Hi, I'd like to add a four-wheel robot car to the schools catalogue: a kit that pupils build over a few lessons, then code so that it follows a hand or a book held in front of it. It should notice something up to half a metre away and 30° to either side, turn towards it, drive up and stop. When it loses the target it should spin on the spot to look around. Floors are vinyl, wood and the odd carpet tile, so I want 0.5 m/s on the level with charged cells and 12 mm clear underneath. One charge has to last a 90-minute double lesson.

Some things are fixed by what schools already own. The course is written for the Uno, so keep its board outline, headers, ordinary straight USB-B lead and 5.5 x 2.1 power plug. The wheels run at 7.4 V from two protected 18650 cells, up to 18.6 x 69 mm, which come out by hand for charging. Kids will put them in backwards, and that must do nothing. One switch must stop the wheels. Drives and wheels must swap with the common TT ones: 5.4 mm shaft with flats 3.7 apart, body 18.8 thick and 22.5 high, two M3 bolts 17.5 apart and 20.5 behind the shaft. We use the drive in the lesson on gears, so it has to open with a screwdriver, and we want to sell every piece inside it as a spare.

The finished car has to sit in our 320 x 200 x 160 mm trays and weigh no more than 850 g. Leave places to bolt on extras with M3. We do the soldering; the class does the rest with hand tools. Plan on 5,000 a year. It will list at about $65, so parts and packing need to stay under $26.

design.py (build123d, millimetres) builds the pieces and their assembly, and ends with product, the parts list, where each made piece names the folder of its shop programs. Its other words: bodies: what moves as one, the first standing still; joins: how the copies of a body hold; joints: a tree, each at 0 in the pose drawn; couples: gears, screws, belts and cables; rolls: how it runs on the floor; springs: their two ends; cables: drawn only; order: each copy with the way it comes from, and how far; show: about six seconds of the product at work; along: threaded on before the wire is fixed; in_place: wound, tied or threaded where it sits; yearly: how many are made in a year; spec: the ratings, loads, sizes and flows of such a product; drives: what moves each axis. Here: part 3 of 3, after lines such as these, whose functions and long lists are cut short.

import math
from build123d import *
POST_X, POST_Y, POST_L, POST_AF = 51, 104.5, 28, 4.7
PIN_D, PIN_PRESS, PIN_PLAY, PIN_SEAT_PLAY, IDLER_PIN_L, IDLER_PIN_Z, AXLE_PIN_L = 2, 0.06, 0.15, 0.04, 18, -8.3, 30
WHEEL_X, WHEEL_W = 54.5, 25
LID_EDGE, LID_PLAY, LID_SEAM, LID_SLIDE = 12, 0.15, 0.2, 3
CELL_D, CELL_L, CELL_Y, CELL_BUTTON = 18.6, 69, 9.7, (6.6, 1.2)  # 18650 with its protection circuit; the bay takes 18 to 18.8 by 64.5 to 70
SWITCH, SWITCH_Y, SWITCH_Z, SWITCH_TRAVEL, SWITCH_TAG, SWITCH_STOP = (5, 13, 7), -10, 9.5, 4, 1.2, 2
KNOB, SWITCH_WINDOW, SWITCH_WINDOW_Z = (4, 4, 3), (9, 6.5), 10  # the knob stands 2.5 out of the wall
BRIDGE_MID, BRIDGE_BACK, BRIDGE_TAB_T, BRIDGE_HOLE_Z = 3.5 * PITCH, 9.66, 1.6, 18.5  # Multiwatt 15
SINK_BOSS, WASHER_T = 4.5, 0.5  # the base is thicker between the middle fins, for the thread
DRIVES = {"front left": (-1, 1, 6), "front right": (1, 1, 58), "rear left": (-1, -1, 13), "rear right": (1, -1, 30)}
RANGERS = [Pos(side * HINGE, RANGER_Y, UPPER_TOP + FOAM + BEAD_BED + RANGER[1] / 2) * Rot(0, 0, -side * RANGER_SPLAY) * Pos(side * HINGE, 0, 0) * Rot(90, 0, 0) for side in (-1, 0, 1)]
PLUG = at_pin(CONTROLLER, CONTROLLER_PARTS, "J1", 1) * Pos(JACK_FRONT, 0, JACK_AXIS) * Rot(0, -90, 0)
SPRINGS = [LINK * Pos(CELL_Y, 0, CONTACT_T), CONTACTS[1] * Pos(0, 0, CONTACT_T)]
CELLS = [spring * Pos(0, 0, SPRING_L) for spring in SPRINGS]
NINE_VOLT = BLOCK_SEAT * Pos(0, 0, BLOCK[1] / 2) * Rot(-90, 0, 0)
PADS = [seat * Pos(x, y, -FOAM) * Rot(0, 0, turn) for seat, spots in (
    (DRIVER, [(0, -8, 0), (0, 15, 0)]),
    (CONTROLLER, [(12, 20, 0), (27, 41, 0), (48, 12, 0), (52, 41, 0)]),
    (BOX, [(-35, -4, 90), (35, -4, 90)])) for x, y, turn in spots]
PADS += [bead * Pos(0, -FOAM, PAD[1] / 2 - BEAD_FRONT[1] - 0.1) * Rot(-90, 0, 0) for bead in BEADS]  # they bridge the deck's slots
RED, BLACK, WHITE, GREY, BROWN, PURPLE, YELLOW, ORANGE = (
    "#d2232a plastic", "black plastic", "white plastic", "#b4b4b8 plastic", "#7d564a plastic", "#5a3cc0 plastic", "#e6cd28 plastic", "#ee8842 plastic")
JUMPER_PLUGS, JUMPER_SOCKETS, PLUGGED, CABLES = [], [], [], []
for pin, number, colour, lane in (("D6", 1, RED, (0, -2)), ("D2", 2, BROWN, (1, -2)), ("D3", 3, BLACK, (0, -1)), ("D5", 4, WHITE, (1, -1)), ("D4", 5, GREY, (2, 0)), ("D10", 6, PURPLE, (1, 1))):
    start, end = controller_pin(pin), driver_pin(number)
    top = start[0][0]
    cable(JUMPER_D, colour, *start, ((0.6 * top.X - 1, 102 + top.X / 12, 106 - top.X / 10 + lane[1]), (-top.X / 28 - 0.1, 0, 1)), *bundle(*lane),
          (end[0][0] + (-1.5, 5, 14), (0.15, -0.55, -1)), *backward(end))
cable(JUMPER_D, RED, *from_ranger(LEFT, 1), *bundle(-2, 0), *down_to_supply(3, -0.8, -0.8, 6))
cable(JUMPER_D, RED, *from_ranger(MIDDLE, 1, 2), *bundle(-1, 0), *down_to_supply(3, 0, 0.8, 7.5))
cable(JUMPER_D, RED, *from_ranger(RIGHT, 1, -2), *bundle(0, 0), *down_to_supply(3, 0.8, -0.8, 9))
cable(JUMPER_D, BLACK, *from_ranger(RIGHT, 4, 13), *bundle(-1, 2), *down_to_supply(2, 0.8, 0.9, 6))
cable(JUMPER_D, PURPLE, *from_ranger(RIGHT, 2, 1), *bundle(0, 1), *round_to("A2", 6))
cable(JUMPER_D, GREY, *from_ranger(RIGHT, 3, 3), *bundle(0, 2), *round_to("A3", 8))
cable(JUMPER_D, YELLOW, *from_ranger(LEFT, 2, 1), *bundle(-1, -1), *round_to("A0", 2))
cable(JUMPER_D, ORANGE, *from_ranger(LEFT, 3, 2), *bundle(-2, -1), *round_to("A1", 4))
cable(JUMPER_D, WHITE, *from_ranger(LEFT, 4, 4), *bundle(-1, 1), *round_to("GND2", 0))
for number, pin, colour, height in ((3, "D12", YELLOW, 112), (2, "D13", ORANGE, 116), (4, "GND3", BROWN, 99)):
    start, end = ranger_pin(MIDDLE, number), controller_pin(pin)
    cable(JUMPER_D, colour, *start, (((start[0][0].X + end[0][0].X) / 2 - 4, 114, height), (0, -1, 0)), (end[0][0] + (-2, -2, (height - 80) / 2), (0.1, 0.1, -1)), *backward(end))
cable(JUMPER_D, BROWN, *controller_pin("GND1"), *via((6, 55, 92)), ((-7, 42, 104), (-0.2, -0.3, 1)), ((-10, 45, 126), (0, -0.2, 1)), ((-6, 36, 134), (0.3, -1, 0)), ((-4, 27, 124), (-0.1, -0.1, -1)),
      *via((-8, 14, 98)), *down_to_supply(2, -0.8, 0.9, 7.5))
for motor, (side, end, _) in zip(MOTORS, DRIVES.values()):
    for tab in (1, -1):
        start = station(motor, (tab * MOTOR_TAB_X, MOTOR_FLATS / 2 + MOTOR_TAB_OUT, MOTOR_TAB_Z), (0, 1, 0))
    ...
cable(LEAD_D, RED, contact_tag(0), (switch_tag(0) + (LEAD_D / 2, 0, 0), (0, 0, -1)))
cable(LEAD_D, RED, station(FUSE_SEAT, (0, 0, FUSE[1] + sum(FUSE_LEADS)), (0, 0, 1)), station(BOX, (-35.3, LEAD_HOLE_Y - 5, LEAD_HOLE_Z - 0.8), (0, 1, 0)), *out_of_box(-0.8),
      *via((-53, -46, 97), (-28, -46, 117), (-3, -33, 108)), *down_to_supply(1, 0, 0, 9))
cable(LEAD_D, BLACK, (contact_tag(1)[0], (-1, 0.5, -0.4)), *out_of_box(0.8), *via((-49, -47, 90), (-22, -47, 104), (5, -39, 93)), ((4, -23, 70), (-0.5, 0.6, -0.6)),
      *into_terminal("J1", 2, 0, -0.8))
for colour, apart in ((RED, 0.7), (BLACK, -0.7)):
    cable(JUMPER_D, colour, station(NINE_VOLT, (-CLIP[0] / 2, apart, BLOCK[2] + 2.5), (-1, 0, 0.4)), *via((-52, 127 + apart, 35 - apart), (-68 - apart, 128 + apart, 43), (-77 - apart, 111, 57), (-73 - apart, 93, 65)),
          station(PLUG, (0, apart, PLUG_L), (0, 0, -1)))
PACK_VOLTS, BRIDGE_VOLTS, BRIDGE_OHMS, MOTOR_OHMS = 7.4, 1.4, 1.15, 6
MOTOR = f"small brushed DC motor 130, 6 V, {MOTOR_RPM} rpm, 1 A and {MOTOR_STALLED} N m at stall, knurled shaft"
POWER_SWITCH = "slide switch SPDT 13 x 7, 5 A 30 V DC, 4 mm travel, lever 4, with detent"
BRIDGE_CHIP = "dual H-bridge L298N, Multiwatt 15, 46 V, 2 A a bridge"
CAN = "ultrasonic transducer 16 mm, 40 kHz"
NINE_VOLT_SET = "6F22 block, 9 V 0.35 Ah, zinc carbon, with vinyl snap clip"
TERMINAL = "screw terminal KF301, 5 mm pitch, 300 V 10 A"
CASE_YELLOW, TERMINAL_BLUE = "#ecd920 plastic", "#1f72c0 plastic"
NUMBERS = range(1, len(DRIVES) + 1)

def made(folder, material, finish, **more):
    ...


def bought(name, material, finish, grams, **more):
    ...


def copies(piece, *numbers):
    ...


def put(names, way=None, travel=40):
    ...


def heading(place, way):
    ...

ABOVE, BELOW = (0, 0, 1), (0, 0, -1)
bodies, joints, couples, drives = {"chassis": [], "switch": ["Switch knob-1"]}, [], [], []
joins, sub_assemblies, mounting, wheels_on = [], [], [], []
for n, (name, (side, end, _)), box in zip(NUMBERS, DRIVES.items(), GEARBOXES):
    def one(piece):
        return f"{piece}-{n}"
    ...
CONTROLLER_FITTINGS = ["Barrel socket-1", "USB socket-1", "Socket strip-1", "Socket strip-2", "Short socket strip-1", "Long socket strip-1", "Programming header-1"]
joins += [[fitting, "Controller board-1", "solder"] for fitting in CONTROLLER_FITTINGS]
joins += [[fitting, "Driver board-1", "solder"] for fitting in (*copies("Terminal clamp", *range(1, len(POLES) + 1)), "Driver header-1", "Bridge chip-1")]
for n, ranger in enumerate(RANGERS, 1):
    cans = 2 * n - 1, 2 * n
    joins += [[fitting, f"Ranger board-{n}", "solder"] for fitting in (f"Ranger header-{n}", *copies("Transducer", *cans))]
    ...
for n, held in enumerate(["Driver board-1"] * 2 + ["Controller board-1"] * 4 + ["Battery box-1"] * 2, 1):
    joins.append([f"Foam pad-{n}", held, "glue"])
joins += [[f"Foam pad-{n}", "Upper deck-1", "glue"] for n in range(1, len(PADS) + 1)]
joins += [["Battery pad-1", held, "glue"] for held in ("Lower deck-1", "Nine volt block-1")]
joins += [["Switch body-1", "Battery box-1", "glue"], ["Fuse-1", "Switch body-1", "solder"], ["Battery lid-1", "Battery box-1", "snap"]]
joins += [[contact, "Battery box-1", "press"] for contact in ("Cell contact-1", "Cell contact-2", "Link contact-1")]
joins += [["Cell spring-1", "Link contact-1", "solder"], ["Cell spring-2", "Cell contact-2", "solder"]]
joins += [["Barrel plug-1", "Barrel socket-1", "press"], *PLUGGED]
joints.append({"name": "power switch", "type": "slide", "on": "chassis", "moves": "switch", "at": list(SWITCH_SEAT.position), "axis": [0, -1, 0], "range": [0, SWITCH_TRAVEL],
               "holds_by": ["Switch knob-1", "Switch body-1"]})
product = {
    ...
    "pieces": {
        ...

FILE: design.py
        "Heat sink": made("heat_sink", "aluminium 6063-T6", "black anodised",
                          threads=[{"male": False, "d": 3, "pitch": 0.5, "from": [0, 0, BRIDGE_HOLE_Z], "to": [0, SINK_BOSS, BRIDGE_HOLE_Z]}]),
        "Sink guard": made("sink_guard", "PA6", BLACK),
        "Foam pad": made("foam_pad", "foam", "white foam"),
        "Glue bead": bought("hot-melt adhesive, EVA resin", "resin", "#e8ebee plastic", 0.35),
        "Battery pad": bought("self-adhesive hook and loop tape, 24 x 13", "nylon", BLACK, 0.3),
        "Post": bought("male-female hexagon standoff M3 x 28 + 6, 4.7 across flats, brass", "brass", "brass", 4.5, threads=[
            {"male": True, "d": 3, "pitch": 0.5, "from": [0, 0, 0], "to": [0, 0, -6]}, {"male": False, "d": 3, "pitch": 0.5, "from": [0, 0, POST_L], "to": [0, 0, POST_L - 7]}]),
        "Post screw": {"bought": "ISO7045 M3x8"},
        "Motor bolt": {"bought": "ISO7045 M3x30"},
        "Sink screw": {"bought": "ISO7045 M3x6"},
        "Case screw": {"bought": "TAPPING 1.7x10"},
        "Nut": {"bought": "ISO4032 M3"},
        "Lock nut": {"bought": "ISO10511 M3"},  # stays on though acrylic bears only a light clamping
        "Sink washer": {"bought": "DIN137 M3"},
        "Gear pin": {"bought": f"ISO2338 {PIN_D}x{IDLER_PIN_L}"},
        "Axle pin": bought(f"hardened and ground steel pin {PIN_D} x {AXLE_PIN_L}", "bearing steel 100Cr6", "steel", 0.74),
        "Motor can": bought(MOTOR, "steel", "zinc steel", 5.5),
        "Motor magnets": bought(MOTOR, "ferrite", "dark grey plastic", 3.7),
        "Motor cap": bought(MOTOR, "nylon", BLACK, 0.8),
        "Motor brushes": bought(MOTOR, "phosphor bronze", "brass", 0.15),
        "Motor armature": bought(MOTOR, "steel", "steel", 4.7),
        "Motor windings": bought(MOTOR, "copper", "copper", 2),
        "Cell": bought(f"protected lithium cell 18650, button top, {CELL_D} x {CELL_L}, 3.7 V 2.6 Ah, 5 A", "steel", "#3a78c8 plastic", 47),
        "Switch body": bought(POWER_SWITCH, "steel", "blackened steel", 1.2),
        "Switch knob": bought(POWER_SWITCH, "acetal", BLACK, 0.1),
        "Fuse": bought("axial wire-ended fuse 2.4 x 7.1, 5 A fast, 125 V", "epoxy with tinned copper leads", "#3f8f5a plastic", 0.2),
        "Nine volt block": bought(NINE_VOLT_SET, "steel case with cells", "#1656c0 paint", 37),
        "Battery clip": bought(NINE_VOLT_SET, "PVC", BLACK, 2.4),
        "Barrel plug": bought("DC barrel plug 5.5 x 2.1, moulded on its lead, 24 V 2 A", "PVC", BLACK, 3.5),
        "Barrel socket": bought("barrel jack DC-005 for a 5.5 x 2.1 plug, 24 V 2.5 A", "PBT", BLACK, 1.4),
        "USB socket": bought("USB type B socket, for boards", "steel", "nickel", 3.3),
        "Long socket strip": bought("socket strip, 10 ways at 2.54 mm, 8.5 mm high", "PBT", BLACK, 0.45),

        "Socket strip": bought("socket strip, 8 ways at 2.54 mm, 8.5 mm high", "PBT", BLACK, 0.35),
        "Short socket strip": bought("socket strip, 6 ways at 2.54 mm, 8.5 mm high", "PBT", BLACK, 0.26),
        "Programming header": bought("straight pin strip, 2 x 3 ways at 2.54 mm", "PBT", BLACK, 0.4),
        "Driver header": bought("straight pin strip, 6 ways at 2.54 mm", "PBT", BLACK, 0.4),
        "Ranger header": bought("angled pin strip, 4 ways at 2.54 mm", "brass pins in PBT", BLACK, 0.3),
        "Motor terminal": bought(TERMINAL, "PA66", TERMINAL_BLUE, 0.5),
        "Supply terminal": bought(TERMINAL, "PA66", TERMINAL_BLUE, 0.8),
        "Terminal clamp": bought(TERMINAL, "brass, tinned", "tin", 0.6),
        "Bridge chip body": bought(BRIDGE_CHIP, "epoxy", BLACK, 1.2),
        "Bridge chip": bought(BRIDGE_CHIP, "copper, tinned", "tin", 4.5),
        "Transducer": bought(CAN, "aluminium", "aluminium", 2),
        "Transducer mesh": bought(CAN, "steel", BLACK, 0.05),
        "Jumper plug": bought("jumper wire end, male, 2.54 mm, 1 A", "brass contact in a nylon sleeve", BLACK, 0.15),
        "Jumper socket": bought("jumper wire end, female, 2.54 mm, 1 A", "brass contact in a nylon sleeve", BLACK, 0.15),
        "Cable tie": bought("cable tie 2.5 x 100, nylon, 80 N", "PA66", WHITE, 0.2, flexible=True),
        "Lead tie": bought("cable tie 2.5 x 60, nylon, 80 N", "PA66", WHITE, 0.1, flexible=True),
    },
    "bodies": bodies,
    "joins": joins,
    "joints": joints,
    "couples": couples,
    "drives": drives,
    "springs": [{"copy": f"Cell spring-{n}", "from": ["chassis", list(spring.position)], "to": ["chassis", list(cell.position)]} for n, (spring, cell) in enumerate(zip(SPRINGS, CELLS), 1)],
    "rolls": {"along": [0, 1, 0], "wheels": [[f"{name} wheel", f"Tyre-{n}"] for n, name in zip(NUMBERS, DRIVES)]},
    "cables": CABLES,  # each ends on the face of its tag, clamp or housing; the stripped ends aren't drawn
    "order": [
        *sub_assemblies,
        {"group": "controller", "steps": [put(["Controller board-1"]), put(CONTROLLER_FITTINGS, ABOVE, 10)]},
        {"group": "bridge", "steps": [put(["Bridge chip-1", "Bridge chip body-1"]), put(["Heat sink-1"], (0, 1, 0), 15), *[put([name], (0, -1, 0), 15) for name in ("Sink washer-1", "Sink screw-1")]]},
        {"group": "driver", "steps": [
            put(["Driver board-1"]), put(["@bridge"], ABOVE, 10), put(["Driver header-1"], ABOVE, 10), put(["Supply terminal-1", *copies("Terminal clamp", 1, 2, 3)], ABOVE, 10),
            *[put([f"Motor terminal-{n}", *copies("Terminal clamp", 2 * n + 2, 2 * n + 3)], ABOVE, 10) for n in (1, 2)],
            put(["Sink guard-1"], ABOVE), put(copies("Sink screw", 2, 3), BELOW, 10), put(copies("Nut", 5, 6), ABOVE, 10)]},
        {"group": "link contact", "steps": [put(["Link contact-1"]), put(["Cell spring-1"], (-1, 0, 0), 10)]},
        {"group": "minus contact", "steps": [put(["Cell contact-2"]), put(["Cell spring-2"], (1, 0, 0), 10)]},
        {"group": "battery box", "steps": [
            put(["Battery box-1"]), {"put": ["Switch body-1", "Switch knob-1"], "path": [[0, 0, SWITCH_STOP + 0.1], [KNOB[0] + 0.1, 0, 0], [0, 0, 25]]},
            put(["Fuse-1"], ABOVE, 25),
            *[put([contact], ABOVE, 25) for contact in ("Cell contact-1", "@minus contact", "@link contact")]]},
        put(["Lower deck-1"]),
        *mounting,
        put(copies("Post", *NUMBERS), ABOVE, 10), put(copies("Nut", *NUMBERS), BELOW, 10),
        put(["Battery pad-1"], ABOVE),
        put(["Upper deck-1"], ABOVE), put(copies("Post screw", *NUMBERS), ABOVE, 15),
        put(copies("Foam pad", *range(1, len(PADS) + 1)), ABOVE, 10),
        put(["@driver"], ABOVE), put(["@controller"], ABOVE), put(["@battery box"], ABOVE),
        *[put([f"@ranger {n}"], heading(ranger, BELOW), 20) for n, ranger in enumerate(RANGERS, 1)],
        {"put": copies("Glue bead", 1, 2, 3), "in_place": "poured"},
        *wheels_on,
        *[put([end], ABOVE, 15) for end, *_ in PLUGGED],
        {"put": [*copies("Cable tie", 1, 2), "Lead tie-1"], "in_place": "tied"},
        # The batteries go into the finished car
        put(["Cell-1"], ABOVE, 25), put(["Cell-2"], ABOVE, 25), {"put": ["Battery lid-1"], "path": [[-LID_SLIDE, 0, 0], [0, 0, 25]]},
        {"put": ["Nine volt block-1", "Battery clip-1"], "path": [[0, 0, 2], [round(70 * v, 2) for v in heading(NINE_VOLT, ABOVE)]]},
        put(["Barrel plug-1"], heading(PLUG, ABOVE), 15),
    ],
    "show": [
        {"light": True, "seconds": 0.3},
        {"move": {"roll": 240}, "seconds": 1.5},
        {"move": {"roll": 270}, "seconds": 0.7},
        {"move": {"roll": 450}, "seconds": 1.2},
        {"move": {"roll": 0}, "seconds": 2},
        {"move": {"power switch": SWITCH_TRAVEL}, "seconds": 0.4},
    ],
    "spec": {"grams": 751, "volts": PACK_VOLTS, "size": [2 * (WHEEL_X + WHEEL_W), None, None]},
}
